**Product**
A self-driving indoor promotional robot with a body shaped like an ice cream cone. It roams shopping centres and trade fairs, shows adverts and offers samples.

**Who needs it**
Ice cream brands' campaign teams. Staffed stands reach only the people who walk up to them.

**Volume and cost**
- 40 a year
- Build cost under 9,000 euros each
- One-off tooling under 20,000 euros in total

**Size and mass**
- 1,400 to 1,750 mm tall: seen over a crowd, and fits upright in the van
- Turns on the spot within a 900 mm circle
- Under 60 kg empty

**What it carries**
- Sample cones, up to 3 kg in all: 216 mm tall, wafer 126 mm tall and 58 mm across, head under 100 mm
- Tubs, up to 3 kg in all, 50 mm across the base
- 8 kg of chilled goods in a GN 1/2 food box, 325 x 265 x 100 mm
- Visitors lift samples straight out

**Driving**
- 0.8 m/s among visitors
- Stops within 1 m if the emergency stop is pressed or power fails
- Stops by itself before a stair edge ahead
- Keeps driving over a 10 mm hollow under one wheel
- Staff can push it when it is switched off

**Power**
- 10 hours on a charge
- Recharged within 8 hours, by plug or at our docking station (29.2 V, 7 A; contacts on its centre line, 125 and 143 mm above the floor)

**Information and control**
- Upright advertising picture, at least 370 x 200 mm
- Touch display and emergency stop 0.9 to 1.1 m above the floor

**Environment**
- Level indoor floors, 15 to 30 °C, no ramps
- Visitors, including children, will touch and bump it
- Melt water and spills must not reach the electrics

**Next campaign**
- The driving part is reused under other bodies; the old body comes off within an hour with hand tools

The designer's answer:

**What the brief loads it with**

The payload is 3 + 3 + 8 = 14 kg. I allow 53 kg for the robot, so 67 kg moves. Accelerating at 0.5 m/s² takes 34 N and rolling drag at 2 % takes 13 N: 47 N in all. Height on a small footprint makes tipping the main hazard, so heavy things go low.

**Keeping a tall cone on its wheels**

1. **Two driven wheels in the middle and four castors.** Two wheels and one castor are cheaper, but leave the sides unsupported. The castor pivots stand 200 mm from the centre. With 46 mm of swivel reach they just fit inside the skirts' 247 mm radius. An anti-tip roller stands in front, 12 mm clear of the floor.

2. **Sprung drive wheels.** With six rigid wheels, a hollow would lift a driven tyre. Each wheel trails on a milled aluminium arm that drops 12 mm and rises 3 mm; the short rise makes the wheel an outrigger when the robot heels. The spring rate is 1.43 N/mm. Squeezed 25 mm, with a lever of 135/95, it gives 51 N, and the wheel's own weight brings that to 85 N. At full droop 50 N remain. With one wheel in a hollow, grip at a friction of 0.5 is (85 + 50) x 0.5 = 67 N, against 47 N needed.

3. **Hub motors.** A geared motor in line behind the wheel would have only 69 mm before the battery. The need is 23.5 N x 0.085 m = 2.0 N m a wheel; the motor is rated 5 N m, without a reducer. At 250 rpm it reaches 2.2 m/s. If half the loaded weight, 330 N, lands on one wheel, the 16 mm axle sees 330 x 33 / 349 = 31 MPa at the arm's face.

4. **Battery between the wheels, 37 mm above the floor.** Up in the body, 600 mm higher, its 5 kg would raise the centre of mass by about 60 mm. It goes in from below and plugs itself in. Capacity is 25.6 V x 20 Ah = 512 Wh.

**A base that outlives the campaign**

5. **Three floors.** A 3 mm steel bottom plate carries wheels and battery, a 5 mm aluminium middle plate the electronics, and a 4 mm aluminium deck the body. Building the body straight on the chassis saves a plate, but ties each campaign to its base. Here four screws and four plugged leads part them, once the rear skirt is off and the bucket and its pan are out.

6. **The deck is also the lid.** It has a foam seal round its edge and a gland for the leads, so spills run down the outside. The bucket stands on rubber feet in a drip pan.

**Serving samples from a cone**

7. **Open back, inner frame.** The opening takes away about half the shell, so the shell can't carry trays. Two welded frames of 30 mm aluminium tube do, with 20 mm tube for the tray arms. A 50 N push 1.05 m up gives about 12 MPa at the uprights' lowest key holes.

8. **Cones below, tubs above.** A cone must rise 93 mm to leave its holder. On the lower tray, at 674 mm, its head then reaches 895 mm, 1 mm under the next tray's rim. On the upper tray it would reach 1,124 mm, and the ceiling is at 1,085. So the upper tray gets closed dishes for tubs.

9. **Chilled bucket.** Welded 0.8 mm stainless steel, lined with 10 to 15 mm of closed-cell foam. It has no drain that could leak over the deck; staff lift it out.

**Making the cone within the tooling money**

10. **Shell: four vacuum-formed ABS panels, 3 mm.** Injection moulds for panels 780 mm tall would use up the tooling budget, and hand-laid glass fibre costs hours on every shell. Two half-shells would lock on the tool: at their edges the surface runs parallel to the pull, so the diamonds' sloped walls become undercuts. With four panels the surface is tilted at most 55 degrees from square to the pull, and the walls add 20: 75 degrees, which releases. Strips behind the seams line the panels up.

11. **Scoop: rotationally moulded polyethylene, 3 mm.** Its rim turns inward, so a one-piece formed sheet wouldn't leave its tool.

12. **Slot covers, console, dock panel, holders and dishes: nylon powder printing.** They have complex shapes, and at 40 robots need no moulds. Skirts, collar and sign fields are ABS sheet, laser-cut and bent hot.

**Seeing, showing and stopping**

13. **Sensors.** A lidar in a slot sees 250 degrees. Two depth cameras look up and forward. Two floor sensors, 263 mm high and looking 45 degrees down, cover 60 to 590 mm ahead of the skirt; stopping from 0.8 m/s should take 0.4 m.

14. **Screen.** An 18.5 inch display shows 410 x 230 mm. It leans forward 3 degrees with the cone, and a bent ABS hood closes the gap round it. The flat glass's lower corners stand about 17 mm proud of the round cone, so the hood rises round them to the glass's face, and its outer edge is sanded round. Touch display, start button and stop share a console under the ceiling.

15. **Braking without power.** When the stop is pressed or power goes, a relay feeds both motors into a 0.68 ohm resistor. I estimate 74 N at 1 m/s, falling with speed: 67 x 0.8 / 74 = 0.72 m from 0.8 m/s, which rolling drag should shorten to about half a metre. A release switch frees the wheels for pushing, and keeps the drives off.

**Bought**

Hub motors, castors, roller, springs' buffers, pivot bushes, battery, driver, brake resistor, computers, sensors, screens, speaker, switches, connectors, light strip, food box and fasteners.

**Cables**

- Motor leads have a slack loop for the suspension, and the rear skirt's leads have one for opening it.
- Power, network, stop and light leads rise through the gland in front of the liner.
- The ceiling's four plugs have 2, 3, 4 and 5 pins, so none fits another's socket.
- There are no hoses.

**Making**

- Plates, brackets, liner, trays: laser-cut, bent where needed
- Swing arms and pivot columns: milled; the columns are dowelled to set the wheels' toe
- Posts: turned bar
- Frames: sawn, jig-drilled tube, welded
- Tray rims: extruded section, rolled
- Light band: opal acrylic strip, bent hot

**Assembly**

1. Castors on their bridges, then bridges, posts and swing arms on the bottom plate.
2. Middle plate; driver, computer and lidar; hub motors from below; power board; slot covers.
3. Deck, frames and skirts.
4. The bonded shell as one piece, then the liner.
5. Ceiling, with console and light already wired; its leads are plugged through the screen's window, and the screen follows.
6. Scoop, trays, pan, bucket, signs; the battery from below.

For service, battery and hub motors come out downward with the robot on a stand. The rear skirt opens on the computer and power board.

**Check against the brief**

- Build cost and tooling: not costed; both must be priced before release. Formed panels, the rotationally moulded scoop, printed covers and bent sheet serve both.
- Height: met, 1,587 mm.
- Turning circle: met, about 800 mm over the stop button.
- Mass: nominal 48.5 kg, but my estimate for the pieces is 52.6 kg. Both are under 60. The larger battery brings the estimate to at least 55.6 kg, which leaves at most 4.4 kg for the wider base and the other changes. A steel bottom plate 100 mm wider all round would take 0.184 m² x 3 mm, or 4.3 kg, of that, so the added width must be built lighter; to be weighed.
- Payload of 3, 3 and 8 kg: met by calculation, with 23 MPa in a tray arm that takes a whole tray's 50 N, against about 115 MPa yield beside a weld. Each tray has five places; five 224 g cones weigh 1.1 kg, so 3 kg at once would take more places: to be asked of the buyer. How long the bucket keeps its goods chilled is to be worked out.
- Lifting samples straight out: to be tested; a lifted cone clears the upper tray's rim by only 1 mm, so the lower tray must come down. Two tub places lie behind the console, with its edge only 50 mm above their dishes, and must move.
- 0.8 m/s: met, 2.2 m/s available.
- Stop within 1 m: 0.72 m calculated, and 74 x 0.8 / 74 = 0.80 m if the changes bring the robot to 60 kg empty; to be tested.
- Stair edge ahead: to be tested, once floor sensors cover the full width.
- 10 mm hollow: met under a drive wheel, which drops 12 mm; not shown under a castor. At its level share of about 120 N, loaded, it needs 1.33 x 120 = 160 N to climb out, against 85 N of grip. Its real load there must be worked out, or larger castors fitted, before the test.
- Pushing when off: met, by the release switch, against about 13 N of drag.
- 10 hours: missed at full brightness and load; dimmed, to be tested. At a mean 50 W the full 512 Wh last 10.2 hours; keeping a tenth back needs 46 W, with screens and light dimmed. At full brightness and load, 72 W, it runs 6.4 hours. That takes 72 x 10 / 0.9 = 800 Wh, so at least a 32 Ah battery must go in: about 3 kg more, a larger bay, and 4.6 hours plus the taper to charge. Its 819 Wh are only 2 % over, which leaves under 2 W for the added sensors and mass. It must be sized again with their draw, and a run at full load must prove it.
- Recharge: met; 20 Ah / 7 A is 2.9 hours plus the final taper.
- Docking station: met, contacts at 125 and 143 mm, and a socket for the plug.
- Picture: met, 410 x 230 mm.
- Touch display and stop: met; the display spans about 0.97 to 1.08 m, and the stop is at 1.0 m.
- Water: the deck is sealed, but the gap round the lidar and the speaker's grille are open; they must be closed to water, then tested.
- 15 to 30 °C: not shown; how warm the electronics get in the closed base at 30 °C must be worked out.
- Visitors' touches and bumps: missed; about 50 N at 1.05 m tips it, and it is blind behind.
- Body off within an hour: to be tested.

**Weak spots, and what must change**

- A light push still tips it: I estimate about 50 N forward at 1.05 m, empty. Castors, roller, floor sensors and charging contacts must move out with wider skirts, inside the 900 mm circle. Each 10 mm adds 53 x 9.81 x 10 / 1,050 = 5 N; how far, and at what mass, is to be worked out and proved by push tests.
- There is no holding brake, so it would creep on a ramp.
- It is blind behind, and backs only on to its dock. Low obstacles may be missed. Scoop and console overhang the rear skirt, so range sensors must look back and stop it before they reach anyone; a pressure-sensitive edge low on that skirt, clear of the docking station, must stop it at a touch. More floor sensors must cover its full width ahead, tested with things as low as a child's hand.

I haven't drawn any of these changes into the model below. The wider base, the contact edge, the added sensors, the larger battery and the changes that the check calls for must be in before I release it.

design.py (build123d, millimetres) builds the pieces and their assembly, and ends with product, the parts list, where each made piece names the folder of its shop programs. Its other words: bodies: what moves as one, the first standing still; joins: how the copies of a body hold; joints: a tree, each at 0 in the pose drawn; stops: copies that meet at the end of a range; rolls: how it runs on the floor; springs: their two ends; cables: drawn only; order: each copy with the way it comes from, and how far; show: about six seconds of the product at work; along: threaded on before the wire is fixed; carries: the load of its use; yearly: how many are made in a year; spec: the ratings, loads, sizes and flows of such a product; drives: what moves each axis; tools: tool points with their payload. Part 1 of 4:

FILE: design.py
"""Promotional robot with the ice cream cone body. The front is +x, the robot's left +y."""
import functools
import math

from build123d import *
from build123d.topology import SkipClean


def both_sides(points):
    return [(x, side * y) for x, y in points for side in (1, -1)]


def square(x, y):
    return [(i * x, j * y) for i in (1, -1) for j in (1, -1)]


# Base covers
BASE_R, SKIRT_T, SKIRT_Z, BASE_TOP = 250, 3, 35, 305
SKIRT_TOP, SLOT_FLOOR, SLOT_TOP = 208, 218, 257  # the lidar slot and the bevel under it
SLOT_BEVEL, SLOT_POINT, SLOT_END = 12, 190, 86  # the bevel's width; x of the V's point; degrees to its ends, which leave the lidar 250 degrees
COVER_T, LIP_H = 2.5, 10
SEAM_GAP = 0.5  # between the two skirts
CAMERA_A, CAMERA_TILT, FACET_Z, FACET_W, FACET_FLARE = 33, 38, 183, 124, 35
FACET_BLEND, BEVEL_BLEND = 10, 12
NOTCH_Z, NOTCH_A0, NOTCH_A1 = 180, 15, 21  # the skirt's notch round each camera, degrees to each side at its bottom and top
CAMERA_UP, WINDOW_W, WINDOW_H, WINDOW_T = 23, 104, 26, 2  # the window's middle, up the facet's slope
CAMERA_W, CAMERA_H, CAMERA_D, CAMERA_SET, CAMERA_EAR, CAMERA_EAR_DEEP, CAMERA_EAR_T = 90, 22, 22, 5, 51, 15, 2
FLOOR_SENSOR_AT, FLOOR_SENSOR_DIP = (203, 90, 263), 45  # each looks down from the slot's ceiling at the floor, from 60 to 590 ahead of the skirt
FLOOR_SENSOR, FLOOR_SENSOR_EAR, FLOOR_SENSOR_SET, FLOOR_POD = (20, 12, 8), 15, 6, (40, 18)  # its ears lie behind its face by the set
SLOT_BUTTON_Y, SLOT_BUTTON_Z, LIDAR_OPENING = -98, 234, 86
SKIRT_SCREW_A, SKIRT_SCREW_Z = 85, 47
REAR_SCREW_A, REAR_SCREW_TOP = 165, 288
SKIRT_LUG_A, SKIRT_LUG, SKIRT_LUG_R = (13, -13, 118, -118), (16, 26, 40), 230  # degrees; width, foot and height; its screw's radius
LEG_Y, LEG_D, LEG_FLOOR = (62, 150), 16, 3

# Waffle cone
CONE_TOP, CONE_R0, CONE_R1, CONE_T = 1085, 255, 328, 3
LEAN = math.degrees(math.atan2(CONE_R1 - CONE_R0, CONE_TOP - BASE_TOP))
WAFFLE_ROUND, WAFFLE_HIGH, RIB_W, POCKET_DEEP, POCKET_SLOPE = 48, 18, 4, 3, 20  # the diamonds are as deep and steep as the sheet can be drawn
PANEL_SEAM, PANEL_GAP = 190, 0.1  # the seamless shell is four formed panels that meet on the planes x = +-PANEL_SEAM
BACKINGS, BACKING_T = {"front": (48.75, 96, 776, 205), "rear": (138.75, 48, 56, 248)}, 2  # a strip behind each seam: degrees, width, length and radius
SEAM_BED = 12  # how far the adhesive on a backing reaches to each side of the seam's plane
OPENING_X, OPENING_Z, OPENING_R = 12, 367, 135
FLARE_Z, FLARE_R1, FLARE_TURN, FLARE_R2 = 850, 500, 15, 175  # the two arcs in which the opening runs out under the band
SIGN_A, SIGN_SPAN, SIGN_Z0, SIGN_Z1, SIGN_CORNER, SIGN_T = 60, 33.5, 492, 940, 18, 1
SCREEN_W, SCREEN_H, SCREEN_CORNER, SCREEN_X, SCREEN_Z, SCREEN_LEAN = 260, 452, 18, 269, 714, 3  # the case of an 18.5 inch module, 254.6 x 430.4; it leans a little with the cone, which would hide its top if it stood upright
SCREEN_D, SCREEN_GLASS, SCREEN_GAP, VESA = 40, 3, 1, 100  # VESA 100, M4
HOOD_W, HOOD_H, HOOD_Z, HOOD_T, HOOD_BACK, HOOD_SEAM = SCREEN_W + 2 * SCREEN_GAP, SCREEN_H + 4 * SCREEN_GAP, SCREEN_Z + SCREEN_GAP, 3, 222, 0.2  # the rib round the screen, inside
MOUNT_W, MOUNT_T, MOUNT_LEG, MOUNT_FOOT, MOUNT_SCREW = 16, 3, 82, 59, 67  # the screen's two brackets; the last three from their middle

# Light band and scoop
BAND_R = 329
BAND_T, CEILING_T, SCOOP_SEAT, SCOOP_PARTING, SCOOP_T = 3, 2, 1138, 1150, 3
SCOOP_PROFILE = [(377, 1150), (372, 1200), (365, 1250), (351, 1300), (328, 1350), (301, 1400), (269, 1450), (220, 1502), (158, 1548), (92, 1576), (22, 1587)]  # radius, height
SCOOP_RIM = [(-180, 1122), (-168, 1108), (-156, 1124), (-145, 1116), (-133, 1112), (-121, 1109), (-108, 1120), (-100, 1120), (-92, 1111), (-86, 1119), (-78, 1128), (-66, 1105), (-59, 1110), (-47, 1128), (-40, 1116), (-34, 1124), (-26, 1112), (-17, 1124), (-7, 1113), (1, 1122), (10, 1103), (22, 1118), (39, 1120),
             (52, 1108), (63, 1125), (75, 1112), (86, 1123), (100, 1105), (114, 1127), (125, 1114), (136, 1123), (150, 1106), (165, 1118), (180, 1122)]  # degrees, height of the dripping edge
SCOOP_LUMPS = [  # degrees, height, half width, half height, slant, how far it stands out
    (-85, 1318, 32, 28, 0, 17), (-79, 1274, 50, 20, 15, -9), (-55, 1308, 55, 20, -10, 14), (-41, 1282, 40, 20, -15, 13), (-23, 1294, 55, 20, -8, 13), (-4, 1286, 60, 20, 0, 13), (-18, 1256, 55, 20, 0, -10),
    (-13, 1216, 55, 20, 8, 7), (-42, 1396, 48, 26, 0, 19), (-41, 1215, 20, 55, 0, 10), (-26, 1490, 70, 22, -45, 16), (-15, 1392, 50, 20, -60, 17), (-88, 1462, 34, 34, 0, 14), (-75, 1200, 34, 20, 20, 9),
    (-74, 1160, 26, 20, 0, 7), (-95, 1176, 40, 24, 0, 9), (-106, 1225, 26, 34, 0, -10), (-23, 1342, 28, 20, 0, 13), (-3, 1342, 40, 20, 0, 13), (16, 1243, 46, 20, 0, 9), (2, 1214, 18, 50, 0, 9),
    (-54, 1440, 60, 24, 35, 13), (-62, 1380, 70, 30, 55, -13), (-67, 1262, 45, 36, 0, -9), (-51, 1250, 34, 30, 0, -7), (-31, 1205, 36, 34, 0, -6), (-98, 1286, 34, 20, -20, 10), (-112, 1310, 30, 26, 0, 9),
    (-34, 1335, 46, 20, 0, -9), (-6, 1430, 34, 40, 0, -12), (12, 1385, 30, 46, 0, 13), (-70, 1530, 50, 30, 0, 9), (-115, 1400, 46, 36, 0, -7), (-48, 1335, 40, 24, 10, -10), (-72, 1445, 44, 26, -20, -9),
    (-40, 1462, 50, 24, -30, -10), (-95, 1370, 40, 28, 20, 9), (-50, 1520, 46, 24, -20, 9), (-8, 1490, 44, 24, -50, -8)]
SCOOP_SHOULDERS = [(40, 1468, 60, 26, 0, 10), (39, 1400, 70, 34, 0, -11), (39, 1302, 70, 36, 0, 7), (40, 1565, 90, 60, 0, 10), (-135, 1554, 70, 26, 0, 3), (-135, 1573, 60, 26, 0, -11), (-133, 1420, 80, 60, 0, 6), (-133, 1240, 60, 40, 0, 2)]
SCOOP_LIP_R, SCOOP_CROWN_R, SCOOP_CROWN, SCOOP_BOLT_R, SCOOP_BOLT_A = 330, 255, 8, 272, (70, 120, 240, 290)
SCOOP_POST_D, SCOOP_PILOT, SCOOP_PILOT_DEEP, SCOOP_VENT = 24, 3.8, 22, 12
LIGHT_RING_R, LIGHT_RING_T, LIGHT_GAP, STRIP_Z, STRIP_W, STRIP_T = 294, 1.5, 2, 1105, 10, 2

# Chassis
PLATE_Z, PLATE_T, PLATE_R = 37, 3, 243
MID_Z, MID_T, MID_R = 168, 5, 232
DECK_T, DECK_R, DECK_SEAL = 4, 245, 3  # the covers squeeze the seal by a third
DECK_LUG, DECK_LUG_R = (12, 26, 22, 3), 228  # width, foot, leg and thickness; its screw's radius
PLATE_TOP, MID_TOP, DECK_Z = PLATE_Z + PLATE_T, MID_Z + MID_T, BASE_TOP - DECK_T
TAB_W, TAB_R = 12, 246.9  # the tabs that the skirts are screwed to
BRIDGE_Z, BRIDGE_T, BRIDGE_FOOT, BRIDGE_LEG, BRIDGE_FRONT, BRIDGE_NOSE = 70, 3, 66, 89, 199, 242
BRIDGE_HALF, BRIDGE_LEG_HALF, BRIDGE_NOSE_HALF = 145, 108, 32
BRIDGE_SCREWS = [(74, -100), (74, -50), (74, 50), (74, 100)]
POST_D, POST_THREAD, POST_CHAMFER = 16, 15, 0.5
BODY_POSTS, DECK_POSTS = square(135, 40), both_sides([(70, 120), (-150, 120)])
GROMMET_HOLE, GROMMET_BORE, GROMMET_OD, GROMMET_LIP = 25, 21, 28, 1.5
MOTOR_HOLE, DOCK_HOLE, BAY_HOLE = (0, 114), (-185, 78), (205, 0)
MID_HOLES = both_sides([MOTOR_HOLE, DOCK_HOLE])
GLAND_D, GLAND_BORE, GLAND_THREAD, GLAND_FLATS, GLAND_H, GLAND_NUT = 32, 21.8, 9, 36, 35, (41, 5)  # M32 x 1.5
LANE, BODY_LEADS = 4.5, {(-1, -1): 5, (-1, 1): 5, (1, -1): 4, (1, 1): 3}  # where the leads lie in a bush, and how thick those to the body are

# Wheels
WHEEL_D, WHEEL_W, TRACK = 170, 45, 380
AXLE_D, AXLE_FLATS, AXLE_OUT, AXLE_BORE = 16, 14, 60, 8
RIM_D, MAGNET_D, STATOR_D, STATOR_W, HUB_BEARING = 132, 120, 112, 24, (17, 35, 10)  # 6003 bearings
CASTOR_X, CASTOR_Y, CASTOR_D, CASTOR_W, CASTOR_TRAIL = 167, 111, 50, 24, 20  # as far out as they can swivel inside the skirts
CASTOR_PLATE, CASTOR_HOLES, CASTOR_T, CASTOR_ROOM = 60, 48, 2, 51
ROLLER_X, ROLLER_D, ROLLER_W, ROLLER_H, ROLLER_HOLES = 212, 40, 18, 58, 43
AXLE_Z = WHEEL_D / 2

# Suspension: each wheel trails on a swing arm, which lets it drop 12 and rise 3; the short rise makes the wheel an outrigger when the robot heels
PIVOT_X, PIVOT_Z, SWING_Y = 95, 64, 144
PIVOT_D, PIVOT_HEAD, PIVOT_THREAD, PIVOT_NECK, WASHER = 9.98, (16, 7), 13, (6.25, 2.8), (8.4, 16, 1.6)  # shoulder screw ISO 7379, 10 x 40, M8; washer ISO 7089
SWING_W, SWING_BOSS, SWING_Z, SWING_TAIL, SWING_KNEE, SWING_BLEND, SWING_CORNER = 26, 22, 79, -63, 30, 20, 2
COLUMN, FORK_W, FORK_Z, FORK_CORNER, FORK_BORE = (20, 40), 28.3, (10, 54), 4.5, 10
DOWEL_D, DOWEL_L, DOWEL_Y, DOWEL_HOLE, DOWEL_SLOT, DOWEL_BORE = 4, 10, 15, 4.1, 5.5, 9.5  # two dowels set each wheel's toe
CAP_L, CAP_W, CAP_T, CAP_SCREW, CAP_THREAD = 54, 25, 10, 15, 14  # with its screws at 6 N m, it holds the axle's flats against 39 N m
BUSH_BORE, BUSH_OD, BUSH_L, BUSH_FLANGE, BUSH_T, BUSH_LEAD = 10.04, 12, 10, 18, 1, 0.5
BUFFER_D, BUFFER_TIP, BUFFER_H, BUFFER_EDGE, BUFFER_PLATE, BUFFER_STUD, BUFFER_THREAD = 20, 16.8, 20, 1.2, 1.5, 18, 20
SEAT_X, DROOP_X, BUMP_GAP = -40, -51, 5  # the spring stands round the two buffers that meet in bump; the third one lands on the bottom plate
SPRING_OD, SPRING_WIRE, SPRING_COILS, SPRING_FREE = 26, 2, 8, 70  # with its own weight each wheel presses 85 N, and 50 N at full droop; the castors keep two thirds of the robot's weight
SPRING_L = 2 * BUFFER_H + BUMP_GAP
SWING_TOP = MID_Z - SPRING_L

# Battery and electronics
BATTERY, BATTERY_GAP, PAD_T, PAD_SQUEEZED = (130, 196, 118), 0.5, 6, 4
HATCH_W, HATCH_T, HATCH_SCREW, HATCH_NOTCH = 136, 2, 27, (36, 15)
PACK_AT, PACK_PLUG, PACK_SOCKET, PACK_FLANGE, PACK_SCREW = (-22, 88), (36, 8, 11), (42, 14, 16), (62, 14, 3), 26  # the battery plugs itself in as it goes up; its plug is off centre, and keys it
PACK_BLADE, PACK_POLE, PACK_PIN, PACK_GAUGE, PACK_ENGAGED = (1.5, 5), 3.6, 1, 13, 8  # two blades, and four pins for the gauge
STRAP_W, STRAP_T, STRAP_FOOT, STRAP_SCREW = 60, 2, 113, (104, 18)
STOP_L, STOP_BAR, STOP_SCREW = 70, 16, 10
LIDAR_X, LIDAR_TOP, LIDAR_BASE_D, LIDAR_HEAD_D = 192, 214, 92, 68
LIDAR_Z, LIDAR_HEAD_H, LIDAR_HOLES = 187, 38, 40
BRACKET_L, BRACKET_T, BRACKET_HALF, BRACKET_FOOT, BRACKET_SCREW = 56, 2, 44, 66, (16, 58)
DRIVER_X, DRIVER, DRIVER_HOLES = 44, (97, 150, 31), (70, 140)
COMPUTER_X, COMPUTER, COMPUTER_HOLES = -183, (80, 96, 38), (60, 86)
BOARD_X, BOARD, BOARD_MIDDLE, BOARD_LIFT = -75, (100, 212, 1.6), -26, 10
BOARD_HOLES = [(45, 0), (-45, 8), *[(x, y) for y in (75, -66, -127) for x in (45, -45)]]
PLUGS = {"battery": (22, 68), "motors": (38, 36), "dock": (-28, 73), "socket": (-41, 61), "switch": (-42, 26), "computer": (26, -5), "lidar": (40, -14), "body": (25, -39),
         "enable": (42, -36), "stop": (43, -52), "light": (43, -78), "button": (28, -87), "link": (-44, -55), "gauge": (-44, -79), "left": (-20, -125), "right": (20, -125),
         "release": (-18, -98), "resistor": (-37, -100)}
RESISTOR_AT, RESISTOR, RESISTOR_FLANGE, RESISTOR_HOLES, RESISTOR_L = (-92, 110), (65.5, 27.3, 24), (47.5, 3.5), (35, 37), 88  # the brake's resistor, which the middle plate cools; the last over its terminals
DRIVER_PORTS = {"left": (0, 54), "right": (0, -54), "power": (-24, 27), "can": (-24, 0), "enable": (-24, -27)}
COMPUTER_PORTS = {"power": (26, -9), "link": (26, -27), "can": (26, 18), "left": (0, 27), "right": (0, -27), "lidar": (0, 0), "network": (-26, 18), "dock": (-26, -27), "left floor": (-26, 4.5), "right floor": (-26, -9)}
PLAYER_PORTS = {"power": (-15, -1), "network": (15, -1), "screen": (38, -1), "speaker": (-38, -1), "touch": (15, 1), "button": (-15, 1)}  # across, and the lower or upper edge
PORT, PORT_UP, CASE_FLANGE = (16, 10), 4, 2
DOCK_HALF, DOCK_Z0, DOCK_Z1, DOCK_FACE, DOCK_PLINTH = 70, 98, 160, 234, 3
CONTACT_L, CONTACT_W, CONTACT_H, CONTACT_Z, CONTACT_SCREW, TERMINAL_HOLE = 60, 8, 12, (125, 143), 20, 7.5
DOCK_SIDE, DOCK_MID_Z, DOCK_SENSOR, DOCK_SENSOR_Z = 52, 132, (30, 8, 12), 107
POWER_Z, RELEASE_Z, RELEASE_RIM, RELEASE_CUT = 144, 113, (31, 25, 2.2), (28.7, 22)  # the brake's release lies under the power switch

# Frame and compartment
TUBE, ARM, TUBE_WALL, FRAME_X, FRAME_Y = 30, 20, 2, 130, 120
FOOT_END, ARM_END, TOP_ARM_END, ARM_SCREWS = -168, -140, -150, (90, -100)
LINER_T, LINER_SCREWS, LINER_GAP, LINER_SIDE_GAP = 2, (400, 760, 1000), 2, 6
LINER_X = FRAME_X + TUBE
BATTEN_W, BATTEN_T, BATTEN_TAB, BATTEN_SCREW, LUG_H = 16, 2, 26, 17, 55
BATTEN_A, LUG_A = (33.75, -33.75, 75, -75), (161.25, -161.25)  # each behind a column of diamonds
TAPE_T, BOND_LINE = 1.1, 0.1  # foam tape lets long bonds of unlike materials move
BED_T, BED_START = 1, 10  # the adhesive between the shell and a batten, lug or backing: where it is thinnest, and how far short of the deck and the ceiling it stops
BATTEN_ROWS, LUG_ROWS = (10, 16, 22, 28), (1,)  # the diamonds that are screwed to the battens beside the opening, under the signs, and to the lugs
PANEL_HOLE, PANEL_WASHER = 4, (3, 7, 1)  # wide holes and rubber washers let the panels move with the heat
TRAYS = {"lower": (674, 279, -12), "upper": (903, 297, -8)}  # height of the top, radius, x of the centre
TRAY_T, TRAY_EDGE, RIM_W, RIM_H, RIM_LEDGE, RIM_A = 3, 128, 4, 10, 5, 64
HOLDER_R, HOLDER_D, HOLDER_FLANGE, HOLDER_UP, HOLDER_DOWN = 226, 58, 72, 5, 18
HOLDER_A = (230, 280, 180, 130, 80)  # on each tray
DISH_D, DISH_FLOOR = 53, 1.5  # the upper tray carries tubs: a cone has no room to lift there, and would hang in the way of the one below
WAFER_TIP, WAFER_H, WAFER_R, WAFER_SLOPE = 88, 126, 29, 14  # how far the tip hangs under the tray; height, radius, degrees
WAFER_ROUND, WAFER_ROWS, WAFER_STEP, WAFER_DEEP = 10, 12, 0.4, 0.8  # its diamonds; a row rises by this share of its radius
SAMPLE_HEAD = [(29, 0), (36, 10), (41, 28), (44, 46), (41, 64), (30, 81), (8, 90)]
BUCKET_R, BUCKET_TOP, BUCKET_T, BUCKET_BACK, BUCKET_A = 245, 455, 0.8, 110, 63
LINING_T, LINING_FLOOR = 10, 15  # closed-cell foam, bonded and sealed at its joints, keeps the cold off the steel
PAN_Z, PAN_R, PAN_H, PAN_FRONT, PAN_T, PAN_DRAFT = BASE_TOP + TUBE, 247.5, 10, 125, 1.5, 6  # on the frame's feet and under the whole bucket; it takes what sweats or spills
BUCKET_FEET, BUCKET_FOOT = both_sides([(90, FRAME_Y), (-130, FRAME_Y)]), (20, 16.8, 10)  # rubber, so that no metal joins the bucket to the deck; diameters and height
BUCKET_Z = PAN_Z + PAN_T + BUCKET_FOOT[2]
TRIM_WALL, TRIM_H = 1, 7  # the bucket's black edge
FOOD_BOX, FOOD_BOX_X = (265, 325, 100), -45  # GN 1/2
CONSOLE_A, CONSOLE_R, CONSOLE_MID_Z, CONSOLE_TILT = 156, 340, 1021, 15  # its face stands out under the scoop's lip and looks up
CONSOLE_HALF, CONSOLE_Z, CONSOLE_BACK, CONSOLE_T = 128, 958, 250, 4
TOUCH_AT, STOP_AT, START_AT = (28, 2), (-96, -20), (-96, 38)  # across and up its face
CONSOLE_HOLE_R, CONSOLE_WINDOW, CONSOLE_SCREWS = 272, (256, 312, 66), both_sides([(262, 84), (296, 100)])  # in its roof
TOUCH_GLASS, TOUCH_BODY = (180, 119, 2), (165, 100, 14)  # a 7 inch module under its cover glass
CEILING_SOCKET_X, CEILING_SOCKETS = 210, {"start": (-45, 2), "stop": (-15, 4), "light": (15, 3), "touch": (45, 5)}  # y and pins; no plug fits another's socket
GX_D, GX_FRONT, GX_BACK, GX_PLUG_AT, GX_PLUG_L, GX_NUT = 12, 9.5, 10, 1, 34, (14, 2)  # GX12
PLAYER, PLAYER_Z, PLAYER_HOLES = (140, 100, 30), 870, (120, 80)
HARNESS_Z, HARNESS_D = (430, 670), 18.4
SPEAKER_Z, SPEAKER_W, SPEAKER_FLANGE, SPEAKER_CUT, SPEAKER_HOLES, GRILLE_H = 560, 40, 0.8, 37, 33, 5

# Fasteners
CLEAR = {3: 3.4, 4: 4.5, 5: 5.5, 6: 6.6}
PITCH = {3: 0.5, 4: 0.7, 5: 0.8, 6: 1, 8: 1.25}
CLINCH = {3: (4.2, 6.3, 1.5), 4: (5.4, 7.9, 2), 5: (6.4, 8.7, 2)}  # shank, body and height


# ---------------------------------------------------------------- shared geometry
ABOVE, BELOW = (Align.CENTER, Align.CENTER, Align.MIN), (Align.CENTER, Align.CENTER, Align.MAX)


def sin(a):
    return math.sin(math.radians(a))


def cos(a):
    return math.cos(math.radians(a))


def tan(a):
    return math.tan(math.radians(a))


def polar(r, a, z=0):
    return (r * cos(a), r * sin(a), z)


def radial(r, a, z):
    """A plane that faces outward, with its y upward."""
    return Plane(polar(r, a, z), x_dir=polar(1, a + 90), z_dir=polar(1, a))


def meridian(a):
    """The upright plane through the axis: x is the radius, y the height."""
    return Plane((0, 0, 0), x_dir=polar(1, a), z_dir=polar(1, a - 90))


def swept(outline, a0=0, a1=360, blends=()):
    """An outline of (radius, height) turned about z; blends are (corner, radius)."""
    with BuildPart() as part:
        with BuildSketch(meridian(a0)) as sketch:
            Polygon(*outline, align=None)
            for corner, r in blends:
                fillet(sketch.vertices().sort_by_distance(corner)[0], r)
        revolve(axis=Axis.Z, revolution_arc=a1 - a0)
    return part.part


def hoop(r0, r1, z0, z1, a0=0, a1=360):
    return swept([(r0, z0), (r1, z0), (r1, z1), (r0, z1)], a0, a1)


def between(table, x):
    """A smooth curve through the table's (x, y), level at each crest and trough."""
    k = max(i for i in range(len(table) - 1) if table[i][0] <= x or i == 0)
    rates = [(b[1] - a[1]) / (b[0] - a[0]) for a, b in zip(table, table[1:])]
    slopes = [rates[0], *(2 * p * q / (p + q) if p * q > 0 else 0 for p, q in zip(rates, rates[1:])), rates[-1]]
    (x0, y0), (x1, y1) = table[k], table[k + 1]
    t, h = (x - x0) / (x1 - x0), x1 - x0
    return (1 + 2 * t) * (1 - t) ** 2 * y0 + t * (1 - t) ** 2 * h * slopes[k] + t * t * (3 - 2 * t) * y1 + t * t * (t - 1) * h * slopes[k + 1]


def folded(line, t, r):
    """The section of a bent sheet along its middle line, with the inner radius r."""
    with BuildSketch() as sketch:
        with BuildLine():
            FilletPolyline(*line, radius=r + t / 2)
        trace(line_width=t)
    return sketch.sketch


def drill(places, d, depth=None):
    """Holes into the part that is being built, down the z of each place."""
    with Locations(*places):
        Cylinder(d / 2, depth or 20, align=BELOW if depth else Align.CENTER, mode=Mode.SUBTRACT)


def core_depth(d, thread):
    """How deep the core hole of a blind thread is drilled, to its point."""
    return thread + 3 * PITCH[d] + (d - PITCH[d]) / 2 / tan(59)


def tap(places, d, thread):
    """Blind threads into the part that is being built, down the z of each place."""
    core = (d - PITCH[d]) / 2
    hole = swept([(0, 0), (d / 2, 0), (d / 2, -thread), (core, -thread), (core, -thread - 3 * PITCH[d]), (0, -core_depth(d, thread))])
    with Locations(*places):
        add(hole, mode=Mode.SUBTRACT)


def moved(points, dx=0, dy=0, z=0):
    return [(x + dx, y + dy, z) for x, y in points]


def grid(pitches):
    return square(pitches[0] / 2, pitches[1] / 2)


def facing(point, z_dir, x_dir=None):
    return Plane(point, x_dir=x_dir, z_dir=z_dir).location


UP, DOWN, FORE, AFT = (0, 0, 1), (0, 0, -1), (1, 0, 0), (-1, 0, 0)


# ---------------------------------------------------------------- fasteners
def make_button_screw(d, length):
    """ISO 7380."""
    head, high, key = 1.75 * d if d == 6 else 1.9 * d, 0.55 * d, {3: 2, 4: 2.5, 5: 3, 6: 4}[d]
    with BuildPart() as part:
        with BuildSketch(Plane.XZ):
            with BuildLine():
                Polyline((0.4 * d, high), (0, high), (0, -length), (0.38 * d, -length), (d / 2, 0.12 * d - length), (d / 2, 0), (head / 2, 0), (head / 2, 0.15 * high))
                RadiusArc((head / 2, 0.15 * high), (0.4 * d, high), -d)
            make_face()
        revolve(axis=Axis.Z)
        with BuildSketch(Plane.XY.offset(high)):
            RegularPolygon(key / 2, 6, major_radius=False)
        extrude(amount=-0.6 * high, mode=Mode.SUBTRACT)
    return part.part


def make_cap_screw():
    """ISO 4762 M6 x 20."""
    with BuildPart() as part:
        Cylinder(5, 6, align=ABOVE)
        Cylinder(3, 20, align=BELOW)
        chamfer([part.edges().sort_by(Axis.Z)[0], part.edges().sort_by(Axis.Z)[-1]], 0.5)
        with BuildSketch(Plane.XY.offset(6)):
            RegularPolygon(2.5, 6, major_radius=False)
        extrude(amount=-3.3, mode=Mode.SUBTRACT)
    return part.part


def make_tapping_screw(d, length):
    """Pan head, with a thread for plastics."""
    high = 0.83 * d
    with BuildPart() as part:
        add(swept([(0, -length), (0.1 * d, -length), (d / 2, 0.8 * d - length), (d / 2, 0), (0.95 * d, 0), (0.95 * d, 0.48 * d), (0.63 * d, high), (0, high)]))
        with Locations(Location((0, 0, high)), Location((0, 0, high), 90)):
            Box(d, d / 4, high, mode=Mode.SUBTRACT)
    return part.part


def make_lock_nut(d):
    """ISO 7040."""
    flats, high, over = {3: (5.5, 2.4, 4), 5: (8, 4.7, 6.2), 6: (10, 5.2, 7), 8: (13, 6.8, 9.2)}[d]
    with BuildPart() as part:
        with BuildSketch():
            RegularPolygon(flats / 2, 6, major_radius=False)
        extrude(amount=high)
        Cylinder(0.46 * flats, over, align=ABOVE)
        Hole(d / 2)
    return part.part


def make_clinch_nut(d):
    with BuildPart() as part:
        Cylinder(CLINCH[d][1] / 2, CLINCH[d][2], align=ABOVE)
        Cylinder(CLINCH[d][0] / 2, 0.9, align=BELOW)
        Hole(d / 2)
    return part.part


STANDOFF = {3: (5.5, 6, 6)}  # across flats, stud, depth of the female thread


def make_standoff(d, length):
    flats, stud, deep = STANDOFF[d]
    with BuildPart() as part:
        with BuildSketch():
            RegularPolygon(flats / 2, 6, major_radius=False)
        extrude(amount=length)
        Cylinder(d / 2, stud, align=BELOW)
        drill([(0, 0, length)], d, deep)
    return part.part


def make_grommet(t):
    """A nylon snap bush; its four barbed fingers spring out under the plate."""
    r, end = GROMMET_HOLE / 2, -t - 4
    with BuildPart() as part:
        add(swept([(GROMMET_BORE / 2, GROMMET_LIP), (GROMMET_OD / 2, GROMMET_LIP), (GROMMET_OD / 2, 0), (r - 0.1, 0), (r - 0.1, -t), (r + 0.4, -t), (r - 0.6, end), (r - 1.3, end), (r - 1.3, 0), (GROMMET_BORE / 2, 0)]))
        with Locations(Rot(0, 0, 0), Rot(0, 0, 90)):
            Box(GROMMET_OD, 3, -end, align=BELOW, mode=Mode.SUBTRACT)
    return part.part


def make_gland():
    """Body, sealing ring and dome nut; the panel's face is z = 0."""
    r, end = GLAND_FLATS / 2, -GLAND_THREAD
    with BuildPart() as part:
        add(swept([(0, end), (GLAND_D / 2, end), (GLAND_D / 2, 0), (r, 0), (r, 1), (r - 1, 1), (r - 1, GLAND_H), (0, GLAND_H)], blends=[((r - 1, GLAND_H), 5)]))
        for z, high in ((1, 7), (9, 13)):
            with BuildSketch(Plane.XY.offset(z)):
                RegularPolygon(r, 6, major_radius=False)
            extrude(amount=high)
        Hole(GLAND_BORE / 2)
    return part.part


def make_gland_insert():
    """Slit, so that the leads go in with their plugs on."""
    with BuildPart() as part:
        with BuildSketch(Plane.XY.offset(GLAND_H - 2)):
            Circle(GLAND_BORE / 2)
            for (i, j), d in BODY_LEADS.items():
                with Locations((LANE * i, LANE * j)):
                    Circle(d / 2, mode=Mode.SUBTRACT)
        extrude(amount=-GLAND_H / 2)
    return part.part


# ---------------------------------------------------------------- chassis
def add_tabs(angles, t, r, z, reach):
    """Cuts reliefs into the round plate that is being built, and bends tabs there to the height reach."""
    root, way = TAB_R - t - r, math.copysign(1, reach)
    for a in angles:
        with Locations(Rot(0, 0, a)):
            with Locations((root - t + 20, TAB_W / 2 + t / 2, 0), (root - t + 20, -TAB_W / 2 - t / 2, 0)):
                Box(40, t, 4 * t, mode=Mode.SUBTRACT)
            with Locations((root + 20, 0, 0)):
                Box(40, TAB_W, 4 * t, mode=Mode.SUBTRACT)
        section = folded([(root - 1, t / 2), (TAB_R - t / 2, t / 2), (TAB_R - t / 2, reach)], t, r)
        extrude(meridian(a) * section, amount=TAB_W / 2, both=True)
        drill([radial(TAB_R, a, z).location], 3, t + 1)


SKIRT_TABS = (SKIRT_SCREW_A, -SKIRT_SCREW_A, REAR_SCREW_A, -REAR_SCREW_A)
COLUMNS, SIDE_POSTS, SEATS, CASTORS = both_sides([(PIVOT_X, SWING_Y)]), both_sides([(-PIVOT_X, SWING_Y)]), both_sides([(SEAT_X, SWING_Y)]), square(CASTOR_X, CASTOR_Y)
BRIDGE_HOLES = [(side * x, side * y) for side in (1, -1) for x, y in BRIDGE_SCREWS]
BAY = (BATTERY[0] + 2 * BATTERY_GAP, BATTERY[1] + 2 * BATTERY_GAP)
STOP_Y = BAY[1] / 2 + STOP_BAR / 2
STOP_HOLES, HATCH_HOLES = square(STOP_SCREW, STOP_Y), square(HATCH_SCREW, STOP_Y)
SKIRT_LUG_HOLES = [polar(SKIRT_LUG_R, a)[:2] for a in SKIRT_LUG_A]


def make_bottom_plate():
    """The battery and each hub motor go in and out through it, from below."""
    with BuildPart() as part:
        with BuildSketch() as sketch:
            Circle(PLATE_R)
            with Locations(*CASTORS):
                Circle(CASTOR_ROOM, mode=Mode.SUBTRACT)
            with Locations((ROLLER_X + 20, 0)):
                RectangleRounded(ROLLER_D + 54, ROLLER_W + 26, 8, mode=Mode.SUBTRACT)
            fillet(sketch.vertices().filter_by(lambda v: abs(math.hypot(v.X, v.Y) - PLATE_R) < 0.01), 3)
            with Locations((0, TRACK / 2), (0, -TRACK / 2)):
                RectangleRounded(WHEEL_D + 6, WHEEL_W + 13, 12, mode=Mode.SUBTRACT)
            with Locations(*both_sides([(0, TRACK / 2 - AXLE_OUT / 2 - 3)])):
                RectangleRounded(CAP_L + 6, AXLE_OUT, 4, mode=Mode.SUBTRACT)
            RectangleRounded(*BAY, 4, mode=Mode.SUBTRACT)
            with Locations(*both_sides([(PIVOT_X, SWING_Y - DOWEL_Y)])):
                Circle(DOWEL_HOLE / 2, mode=Mode.SUBTRACT)
            with Locations(*both_sides([(PIVOT_X, SWING_Y + DOWEL_Y)])):
                SlotOverall(DOWEL_SLOT, DOWEL_HOLE, rotation=90, mode=Mode.SUBTRACT)
        extrude(amount=PLATE_T)
        add_tabs(SKIRT_TABS, PLATE_T, PLATE_T, SKIRT_SCREW_Z - PLATE_Z, 20)
        drill(moved(COLUMNS + SIDE_POSTS), CLEAR[6])
        drill(moved(BRIDGE_HOLES + STOP_HOLES + HATCH_HOLES), CLEAR[5])
        drill(moved(SKIRT_LUG_HOLES), 3)
    return part.part


CASTOR_SCREWS = [(CASTOR_X + x, side * CASTOR_Y + y) for side in (1, -1) for x, y in grid((CASTOR_HOLES, CASTOR_HOLES))]
ROLLER_SCREWS = [(ROLLER_X + x, y) for x, y in grid((ROLLER_HOLES, ROLLER_HOLES))]


def make_castor_bridge():
    """A Z of steel: its foot stands on the bottom plate, and two castors hang under its top."""
    top, leg = BRIDGE_Z - PLATE_TOP, BRIDGE_LEG + BRIDGE_T / 2
    with BuildPart() as part:
        extrude(Plane.XZ * folded([(BRIDGE_FOOT, BRIDGE_T / 2), (leg, BRIDGE_T / 2), (leg, top + BRIDGE_T / 2), (BRIDGE_NOSE + 1, top + BRIDGE_T / 2)], BRIDGE_T, BRIDGE_T), amount=BRIDGE_HALF, both=True)
        with BuildSketch() as outline:
            wing = CASTOR_X - CASTOR_PLATE / 2 - 4
            half = [(BRIDGE_FOOT, BRIDGE_LEG_HALF), (wing - 16, BRIDGE_LEG_HALF), (wing, BRIDGE_HALF), (BRIDGE_FRONT, BRIDGE_HALF), (BRIDGE_FRONT, BRIDGE_NOSE_HALF + 30), (BRIDGE_FRONT + 24, BRIDGE_NOSE_HALF), (BRIDGE_NOSE, BRIDGE_NOSE_HALF)]
            Polygon(*[(x, -y) for x, y in half], *half[::-1], align=None)
            fillet(outline.vertices(), 5)
        extrude(amount=2 * top, mode=Mode.INTERSECT)
        drill(moved(BRIDGE_SCREWS), CLEAR[5])
        drill(moved([p for p in BODY_POSTS if p[0] > 0], z=top), CLEAR[6])
        drill(moved(CASTOR_SCREWS + ROLLER_SCREWS + both_sides([STRAP_SCREW]), z=top), CLEAR[5])
    return part.part


def make_post(d, length):
    """A round bar with an M6 thread in each end."""
    with BuildPart() as part:
        Cylinder(d / 2, length, align=ABOVE)
        chamfer(part.edges().filter_by(GeomType.CIRCLE), POST_CHAMFER)
        tap([Location((0, 0, length)), facing((0, 0, 0), DOWN)], 6, POST_THREAD)
    return part.part


BODY_POST_L, DECK_POST_L, COLUMN_L = MID_Z - BRIDGE_Z - BRIDGE_T, DECK_Z - MID_TOP, MID_Z - PLATE_TOP


def make_body_post():
    return make_post(POST_D, BODY_POST_L)


def make_deck_post():
    """Both floors are equally high, so it serves as a side post too."""
    return make_post(POST_D, DECK_POST_L)


WALL_SLOPE = (SLOT_POINT - BASE_R * cos(SLOT_END)) / (BASE_R * sin(SLOT_END))


def wall_x(y, behind=0):
    """Where the slot's back wall stands."""
    return SLOT_POINT - WALL_SLOPE * abs(y) - behind * math.hypot(1, WALL_SLOPE)


LEGS = [(round(wall_x(y, LEG_D / 2 + 0.5)), y) for y in LEG_Y]
BRACKET_HOLES = [(LIDAR_X + x, y) for x, y in square(*BRACKET_SCREW)]
DRIVER_SCREWS, COMPUTER_SCREWS = [(DRIVER_X + x, y) for x, y in grid(DRIVER_HOLES)], [(COMPUTER_X + x, y) for x, y in grid(COMPUTER_HOLES)]
BOARD_SCREWS = [(BOARD_X + x, y) for x, y in BOARD_HOLES]
PACK_SCREWS = [(PACK_AT[0] + x, PACK_AT[1]) for x in (PACK_SCREW, -PACK_SCREW)]
RESISTOR_SCREWS = [(RESISTOR_AT[0] + x, RESISTOR_AT[1] + y) for x, y in grid(RESISTOR_HOLES)]
MID_M4 = both_sides(LEGS) + BRACKET_HOLES + DRIVER_SCREWS + COMPUTER_SCREWS + RESISTOR_SCREWS


def make_middle_plate():
    with BuildPart() as part:
        with BuildSketch() as sketch:
            Circle(MID_R)
            with Locations((0, TRACK / 2 + 20), (0, -TRACK / 2 - 20)):
                RectangleRounded(124, WHEEL_W + 49, 8, mode=Mode.SUBTRACT)
            fillet(sketch.vertices().filter_by(lambda v: abs(v.X) < WHEEL_D / 2 and abs(v.Y) > TRACK / 2), 5)
            with Locations(PACK_AT):
                RectangleRounded(PACK_SOCKET[0] + 0.6, PACK_SOCKET[1] + 0.6, 2, mode=Mode.SUBTRACT)
        extrude(amount=MID_T)
        drill(moved(COLUMNS + SIDE_POSTS + SEATS + BODY_POSTS + DECK_POSTS), CLEAR[6])
        drill(moved(MID_HOLES), GROMMET_HOLE)
        drill(moved(MID_M4), 4)
        drill(moved(BOARD_SCREWS + PACK_SCREWS), 3)
    return part.part


def batten_r(z):
    """The backs of a column of diamonds lie in one plane, and a batten is bedded on them."""
    return CONE_R0 + (z - BASE_TOP) * tan(LEAN) - (POCKET_DEEP + CONE_T) / cos(LEAN)


BATTEN_FEET = [polar(batten_r(BASE_TOP) - BATTEN_SCREW, a)[:2] for a in BATTEN_A + LUG_A]
BATTEN_HEADS = [polar(batten_r(CONE_TOP) - BATTEN_SCREW, a)[:2] for a in BATTEN_A]
DECK_LUG_HOLES = [polar(DECK_LUG_R, a)[:2] for a in SKIRT_TABS[2:]]


def make_deck():
    """The lid of the electrics: a seal runs round its edge, the leads pass in a gland, and thread lock seals its screws."""
    with BuildPart() as part:
        Cylinder(DECK_R, DECK_T, align=ABOVE)
        drill(moved(DECK_POSTS), CLEAR[6])
        drill(moved([BAY_HOLE]), GLAND_D + 0.2)
        drill(moved(BATTEN_FEET + DECK_LUG_HOLES), 4)
    return part.part


def make_deck_seal():
    """Drawn at its free thickness. A spill runs over it and down the outside of the covers."""
    return hoop(DECK_R, DECK_R + DECK_SEAL, 0, DECK_T)


def make_deck_lug():
    """Hangs under the deck, and takes an upper screw of the rear skirt."""
    wide, foot, deep, t = DECK_LUG
    with BuildPart() as part:
        extrude(Plane.XZ * folded([(TAB_R - foot, -t / 2), (TAB_R - t / 2, -t / 2), (TAB_R - t / 2, -deep)], t, t), amount=wide / 2, both=True)
        drill([(DECK_LUG_R, 0, 0)], CLEAR[4])
        drill([radial(TAB_R, 0, REAR_SCREW_TOP - DECK_Z).location], 3)
    return part.part


def hat(foot, leg, high, t):
    """The middle line of a hat section: feet out to foot, legs inside leg, top under high."""
    half = [(foot, t / 2), (leg - t / 2, t / 2), (leg - t / 2, high - t / 2)]
    return half + [(-x, z) for x, z in half[::-1]]


STRAP_H = PLATE_Z + BATTERY[2] + PAD_SQUEEZED + STRAP_T - BRIDGE_Z - BRIDGE_T


def make_battery_strap():
    with BuildPart() as part:
        extrude(Plane.XZ * folded(hat(STRAP_FOOT, BAY[0] / 2 + STRAP_T, STRAP_H, STRAP_T), STRAP_T, STRAP_T), amount=STRAP_W / 2, both=True)
        drill(moved(square(*STRAP_SCREW)), CLEAR[5])
    return part.part


def make_battery_pad():
    """Drawn at its free thickness; the hatch lifts the battery into it by a third."""
    with BuildPart() as part:
        Box(BATTERY[0] - 10, STRAP_W - 4, PAD_T, align=ABOVE)
    return part.part


def make_battery_stop():
    """Ends the battery's bay, and takes the hatch's screws."""
    with BuildPart() as part:
        Box(STOP_L, STOP_BAR, STOP_BAR, align=ABOVE)
        drill([(side * x, 0, STOP_BAR) for x in (STOP_SCREW, HATCH_SCREW) for side in (1, -1)], 5, STOP_BAR)
    return part.part


def make_battery_hatch():
    end = STOP_Y + STOP_BAR / 2
    with BuildPart() as part:
        with BuildSketch() as sketch:
            Rectangle(HATCH_W, 2 * end)
            with Locations((0, end), (0, -end)):
                Rectangle(HATCH_NOTCH[0], 2 * HATCH_NOTCH[1], mode=Mode.SUBTRACT)
            fillet(sketch.vertices(), 3)
        extrude(amount=HATCH_T)
        drill(moved(HATCH_HOLES), CLEAR[5])
    return part.part


def make_lidar_bracket():
    with BuildPart() as part:
        extrude(Plane.YZ * folded(hat(BRACKET_FOOT, BRACKET_HALF, LIDAR_Z - MID_TOP, BRACKET_T), BRACKET_T, BRACKET_T), amount=BRACKET_L / 2, both=True)
        drill(moved(square(*BRACKET_SCREW)) + moved(grid((LIDAR_HOLES, LIDAR_HOLES)), z=LIDAR_Z - MID_TOP), CLEAR[4])
    return part.part


# ---------------------------------------------------------------- suspension
AXLE_SLOT_W, AXLE_SLOT_DEEP = AXLE_D + 0.1, AXLE_Z + AXLE_FLATS / 2 - SWING_Z


def swing_to(x, z, height):
    """Degrees that the arm turns until its point (x, z) stands at the height; upward is positive."""
    reach = math.hypot(PIVOT_X - x, z - PIVOT_Z)
    return round(math.degrees(math.asin((height - PIVOT_Z) / reach) - math.asin((z - PIVOT_Z) / reach)), 1)


BUFFER_LAND = BUFFER_TIP / 2 - BUFFER_EDGE
DROOP, BUMP = -swing_to(DROOP_X - BUFFER_LAND, SWING_Z - BUFFER_H, PLATE_TOP), swing_to(SEAT_X - BUFFER_LAND, SWING_TOP + BUFFER_H, MID_Z - BUFFER_H)


def swing_outline():
    """The arm seen from the side; its y is the height."""
    with BuildSketch() as sketch:
        with BuildLine():
            boss = CenterArc((PIVOT_X, PIVOT_Z), SWING_BOSS / 2, 0, 360, mode=Mode.PRIVATE)
            under, over = (PointArcTangentLine((SWING_KNEE, z), boss, side) for z, side in ((SWING_Z, Side.RIGHT), (SWING_TOP, Side.LEFT)))
            ThreePointArc(under @ 1, (PIVOT_X + SWING_BOSS / 2, PIVOT_Z), over @ 1)
            Polyline(over @ 0, (SWING_TAIL, SWING_TOP), (SWING_TAIL, SWING_Z), under @ 0)
        make_face()
        fillet(sketch.vertices().filter_by_position(Axis.X, SWING_KNEE - 1, SWING_KNEE + 1), SWING_BLEND)
        fillet(sketch.vertices().group_by(Axis.X)[0], SWING_CORNER)
    return sketch.sketch


def make_swing_arm():
    """The floor presses the axle's flat into the slot, and the axle stands 1 proud of it for the cap to clamp. One arm serves both sides."""
    with BuildPart() as part:
        extrude(Plane.XZ * swing_outline(), amount=SWING_W / 2, both=True)
        drill([Plane.XZ * Pos(PIVOT_X, PIVOT_Z, SWING_W / 2)], BUSH_OD, SWING_W)
        chamfer(part.edges().filter_by(GeomType.CIRCLE).filter_by(lambda e: abs(e.radius - BUSH_OD / 2) < 0.01), BUSH_LEAD)
        with Locations((0, 0, SWING_Z)):
            Box(AXLE_SLOT_W, SWING_W, AXLE_SLOT_DEEP, align=ABOVE, mode=Mode.SUBTRACT)
        tap([facing((x, 0, SWING_Z), DOWN) for x in (CAP_SCREW, -CAP_SCREW)], 6, CAP_THREAD)
        tap([facing((DROOP_X, 0, SWING_Z), DOWN), Location((SEAT_X, 0, SWING_TOP))], 6, BUFFER_THREAD)
    return part.part


def fork_window():
    """Its x is the column's height."""
    with BuildSketch() as sketch:
        with Locations((sum(FORK_Z) / 2, 0)):
            RectangleRounded(FORK_Z[1] - FORK_Z[0], FORK_W, FORK_CORNER)
    return sketch.sketch


def make_pivot_column():
    """Stands between bottom and middle plate; the arm swings in its window, on a screw that both cheeks carry."""
    r, cone = DOWEL_D / 2, DOWEL_D / 2 / tan(59)
    with BuildPart() as part:
        Box(*COLUMN, COLUMN_L, align=ABOVE)
        extrude(Plane((0, 0, 0), x_dir=UP, z_dir=FORE) * fork_window(), amount=COLUMN[0], both=True, mode=Mode.SUBTRACT)
        drill([Plane.XZ * Pos(0, PIVOT_Z - PLATE_TOP, COLUMN[1] / 2)], FORK_BORE, COLUMN[1])
        chamfer(part.edges().filter_by(GeomType.CIRCLE).filter_by(lambda e: abs(abs(e.arc_center.Y) - COLUMN[1] / 2) < 0.01), BUSH_LEAD)
        tap([Location((0, 0, COLUMN_L))], 6, POST_THREAD)
        drill([facing((0, 0, 0), DOWN)], 6, FORK_Z[0])
        with Locations((0, DOWEL_Y), (0, -DOWEL_Y)):
            add(swept([(0, 0), (r, 0), (r, DOWEL_BORE - cone), (0, DOWEL_BORE)]), mode=Mode.SUBTRACT)
    return part.part


def make_pivot_screw():
    """The shoulder's end is z = 0."""
    top, (neck, neck_l), head = COLUMN[1], PIVOT_NECK, PIVOT_HEAD[0] / 2
    with BuildPart() as part:
        add(swept([(0, -PIVOT_THREAD), (3.2, -PIVOT_THREAD), (4, 0.8 - PIVOT_THREAD), (4, -neck_l), (neck / 2, -neck_l), (neck / 2, 0), (PIVOT_D / 2 - 0.3, 0), (PIVOT_D / 2, 0.3), (PIVOT_D / 2, top),
                   (head, top), (head, top + PIVOT_HEAD[1] - 0.6), (head - 0.6, top + PIVOT_HEAD[1]), (0, top + PIVOT_HEAD[1])]))
        with BuildSketch(Plane.XY.offset(top + PIVOT_HEAD[1])):
            RegularPolygon(2.5, 6, major_radius=False)
        extrude(amount=-4.2, mode=Mode.SUBTRACT)
    return part.part


def make_washer():
    return hoop(WASHER[0] / 2, WASHER[1] / 2, 0, WASHER[2])


def make_dowel():
    """ISO 2338."""
    with BuildPart() as part:
        Cylinder(DOWEL_D / 2, DOWEL_L, align=ABOVE)
        chamfer(part.edges().filter_by(GeomType.CIRCLE), DOWEL_D / 10)
    return part.part


def make_axle_cap():
    with BuildPart() as part:
        Box(CAP_L, CAP_W, CAP_T, align=ABOVE)
        drill([(CAP_SCREW, 0, 0), (-CAP_SCREW, 0, 0)], CLEAR[6])
    return part.part


def make_bush():
    return swept([(BUSH_BORE / 2, BUSH_T), (BUSH_FLANGE / 2, BUSH_T), (BUSH_FLANGE / 2, 0), (BUSH_OD / 2, 0), (BUSH_OD / 2, BUSH_T - BUSH_L + 0.8), (BUSH_OD / 2 - 0.5, BUSH_T - BUSH_L), (BUSH_BORE / 2, BUSH_T - BUSH_L)])


def make_spring():
    return hoop(SPRING_OD / 2 - SPRING_WIRE, SPRING_OD / 2, 0, SPRING_L)


def make_buffer():
    """It seats on z = 0 and hangs down."""
    plate, tip = BUFFER_D / 2 - 1, (BUFFER_TIP / 2, -BUFFER_H)
    return swept([(0, -BUFFER_H), tip, (BUFFER_D / 2, 0), (plate, 0), (plate, -BUFFER_PLATE), (0, -BUFFER_PLATE)], blends=[(tip, BUFFER_EDGE)])


def make_buffer_stud():
    plate = BUFFER_D / 2 - 1
    return swept([(0, -BUFFER_PLATE), (plate, -BUFFER_PLATE), (plate, 0), (3, 0), (3, BUFFER_STUD - 0.6), (2.4, BUFFER_STUD), (0, BUFFER_STUD)])


# ---------------------------------------------------------------- hub motor: z is its axle, and points inboard
HUB_HALF, HUB_WALL, BEARING_AT = WHEEL_W / 2 - 1, 3, 15

def make_hub_stator():
    """Axle, spider and laminated core; the cable leaves through the axle."""
    with BuildPart() as part:
        end = BEARING_AT + HUB_BEARING[2]
        add(swept([(0, -end + 1), (HUB_BEARING[0] / 2 - 0.01, -end + 1), (HUB_BEARING[0] / 2 - 0.01, -BEARING_AT + 0.1), (11, -BEARING_AT + 0.1), (11, -3), (36, -3), (36, -STATOR_W / 2), (STATOR_D / 2, -STATOR_W / 2), (STATOR_D / 2, STATOR_W / 2), (36, STATOR_W / 2), (36, 3), (11, 3),
                   (11, BEARING_AT - 0.1), (HUB_BEARING[0] / 2 - 0.01, BEARING_AT - 0.1), (HUB_BEARING[0] / 2 - 0.01, end + 3), (AXLE_D / 2, end + 3), (AXLE_D / 2, AXLE_OUT), (0, AXLE_OUT)]))
        with Locations((0, AXLE_FLATS / 2 + 2, AXLE_OUT), (0, -AXLE_FLATS / 2 - 2, AXLE_OUT)):
            Box(AXLE_D, 4, AXLE_OUT - end - 4, align=BELOW, mode=Mode.SUBTRACT)
        drill([(0, 0, AXLE_OUT)], AXLE_BORE, AXLE_OUT - 8)
    return part.part


def make_hub_winding():
    """The ends of the 27 coils on one side of the core."""
    with BuildPart() as part:
        add(hoop(38, 41, 0, 3))
        with PolarLocations(46, 27):
            Box(13, 7.5, 4, align=ABOVE)
    return part.part


def make_hub_encoder():
    """The board with the Hall sensors and the encoder's head."""
    return hoop(11, 30, 3, 4.6)


def make_hub_rotor():
    """The wheel's drum, closed on the outer side."""
    seat, end = HUB_BEARING[1] / 2, BEARING_AT + HUB_BEARING[2]
    return swept([(0, -end - 2), (seat + 4, -end - 2), (seat + 9, -HUB_HALF), (RIM_D / 2, -HUB_HALF), (RIM_D / 2, HUB_HALF - HUB_WALL), (MAGNET_D / 2, HUB_HALF - HUB_WALL), (MAGNET_D / 2, HUB_WALL - HUB_HALF),
                  (seat + 4, HUB_WALL - HUB_HALF), (seat + 4, -BEARING_AT), (seat, -BEARING_AT), (seat, -end), (0, -end)])


def make_hub_cover():
    seat, end = HUB_BEARING[1] / 2, BEARING_AT + HUB_BEARING[2]
    return swept([(10, end), (seat, end), (seat, BEARING_AT), (seat + 4, BEARING_AT), (seat + 4, HUB_HALF - HUB_WALL), (RIM_D / 2, HUB_HALF - HUB_WALL), (RIM_D / 2, HUB_HALF), (seat + 9, HUB_HALF), (seat + 4, end + 2), (10, end + 2)])


def make_hub_magnets():
    return hoop(STATOR_D / 2 + 0.5, MAGNET_D / 2, -STATOR_W / 2, STATOR_W / 2)


def make_hub_bearing():
    return hoop(HUB_BEARING[0] / 2, HUB_BEARING[1] / 2, BEARING_AT, BEARING_AT + HUB_BEARING[2])


def make_hub_tyre():
    with BuildPart() as part:
        add(hoop(RIM_D / 2, WHEEL_D / 2, -WHEEL_W / 2, WHEEL_W / 2))
        fillet(part.edges().filter_by(GeomType.CIRCLE).group_by(SortBy.RADIUS)[-1], 11)
        for z in (-6, 6):
            add(hoop(WHEEL_D / 2 - 2, WHEEL_D / 2 + 1, z - 1, z + 1), mode=Mode.SUBTRACT)
    return part.part


# ---------------------------------------------------------------- castors: the plate's top is z = 0
CASTOR_AXLE_Z, RACE_D, RACE_H, CASTOR_HUB = CASTOR_D / 2 - BRIDGE_Z, 40, 8, 28


def castor_top(holes):
    with BuildSketch() as sketch:
        RectangleRounded(CASTOR_PLATE, CASTOR_PLATE, 5)
        with GridLocations(holes, holes, 2, 2):
            Circle(CLEAR[5] / 2, mode=Mode.SUBTRACT)
    return sketch.sketch


def make_castor_plate():
    floor = -2 * CASTOR_T - RACE_H
    with BuildPart() as part:
        extrude(castor_top(CASTOR_HOLES), amount=-CASTOR_T)
        add(swept([(0, -CASTOR_T), (15, -CASTOR_T), (18, -CASTOR_T - RACE_H / 2 + 0.1), (4, -CASTOR_T - RACE_H / 2 + 0.1), (4, floor - 0.1), (6, floor - 0.1), (4, floor - 2), (0, floor - 2)]))  # upper race and king pin
    return part.part


def fork_legs(top, width, axle_x, axle_z, hub):
    """A pressed fork with its riveted axle."""
    with BuildPart() as part:
        with BuildSketch(Plane.XZ):
            Polygon((-width / 2, top), (-width / 2, top - 8), (axle_x - 8, axle_z - 7), (axle_x + 8, axle_z - 7), (max(axle_x + 8, width / 2), top - 14), (width / 2, top), align=None)
        extrude(amount=hub / 2 + CASTOR_T, both=True)
        with Locations((0, 0, top - CASTOR_T)):
            Box(200, hub, 200, align=BELOW, mode=Mode.SUBTRACT)
        with Locations(Location((axle_x, 0, axle_z), (90, 0, 0))):
            Cylinder(3, hub + 2 * CASTOR_T + 3)
    return part.part


def make_castor_fork():
    top = -CASTOR_T - RACE_H
    with BuildPart() as part:
        add(fork_legs(top, RACE_D, CASTOR_TRAIL, CASTOR_AXLE_Z, CASTOR_HUB))
        with Locations((0, 0, top)):
            Cone(RACE_D / 2, 18, RACE_H / 2, align=ABOVE)  # lower race
        drill([(0, 0, top)], 8.1)
    return part.part


def make_small_wheel(d, w, hub):
    with BuildPart() as part:
        Cylinder(d / 2, w)
        fillet(part.edges().filter_by(GeomType.CIRCLE), w / 6)
        for z in (-w / 2, w / 2):
            add(hoop(8, 0.36 * d, z - 3, z + 3), mode=Mode.SUBTRACT)
        Cylinder(7, hub - 0.4)
        Hole(3.05)
    return part.part


def make_roller_bracket():
    with BuildPart() as part:
        extrude(castor_top(ROLLER_HOLES), amount=-CASTOR_T)
        add(fork_legs(0, CASTOR_PLATE - 8, 0, ROLLER_D / 2 - ROLLER_H, ROLLER_W + 4))
    return part.part


# ---------------------------------------------------------------- battery, boards and sensors
def block(size, corner):
    with BuildPart() as part:
        with BuildSketch():
            RectangleRounded(size[0], size[1], corner)
        extrude(amount=size[2])
    return part.part


PACK_BLADES, PACK_PINS = [(PACK_POLE, 0), (-PACK_POLE, 0)], [(PACK_GAUGE + x, y) for x, y in square(PACK_PIN, PACK_PIN)]


def pack_contacts():
    with BuildSketch() as sketch:
        with Locations(*PACK_BLADES):
            Rectangle(*PACK_BLADE)
        with Locations(*PACK_PINS):
            Circle(PACK_PIN / 2)
    return sketch.sketch


def make_battery():
    with BuildPart() as part:
        add(block(BATTERY, 6))
        chamfer(part.faces().sort_by(Axis.Z)[-1].edges(), 3)
        with Locations((*PACK_AT, BATTERY[2])):
            add(block(PACK_PLUG, 2))
        chamfer(part.faces().sort_by(Axis.Z)[-1].edges(), 1)
        extrude(Pos(*PACK_AT, BATTERY[2] + PACK_PLUG[2]) * pack_contacts(), amount=-PACK_ENGAGED - 1, mode=Mode.SUBTRACT)
    return part.part


def make_battery_socket():
    """Its flange lies on z = 0; its funnel hangs through the plate and finds the battery's plug."""
    with BuildPart() as part:
        add(block(PACK_FLANGE, 2))
        with Locations((0, 0, -PACK_SOCKET[2])):
            add(block(PACK_SOCKET, 2))
            add(block((PACK_PLUG[0] + 1.2, PACK_PLUG[1] + 1.2, PACK_PLUG[2]), 2), mode=Mode.SUBTRACT)
        chamfer(part.faces().sort_by(Axis.Z)[0].inner_wires()[0].edges(), 1.2)
        drill([(x, 0, 0) for x in (PACK_SCREW, -PACK_SCREW)], CLEAR[3])
        extrude(pack_contacts(), amount=PACK_SOCKET[2], both=True, mode=Mode.SUBTRACT)
    return part.part


def make_socket_contact(blade):
    """A blade or a pin, from the socket's top down into the battery's plug."""
    with BuildPart() as part:
        with BuildSketch():
            Rectangle(*PACK_BLADE) if blade else Circle(PACK_PIN / 2)
        extrude(amount=PLATE_Z + BATTERY[2] + PACK_PLUG[2] - PACK_ENGAGED - MID_TOP - PACK_FLANGE[2])
    return part.part


def add_ports(places):
    """Keyed sockets on the case that is being built."""
    with Locations(*places):
        Box(*PORT, 2 * PORT_UP)
        Box(PORT[0] - 3, PORT[1] - 3, PORT_UP, align=ABOVE, mode=Mode.SUBTRACT)
        with Locations((0, PORT[1] / 2 - 1, 0)):
            Box(3, 2, PORT_UP, align=ABOVE, mode=Mode.SUBTRACT)
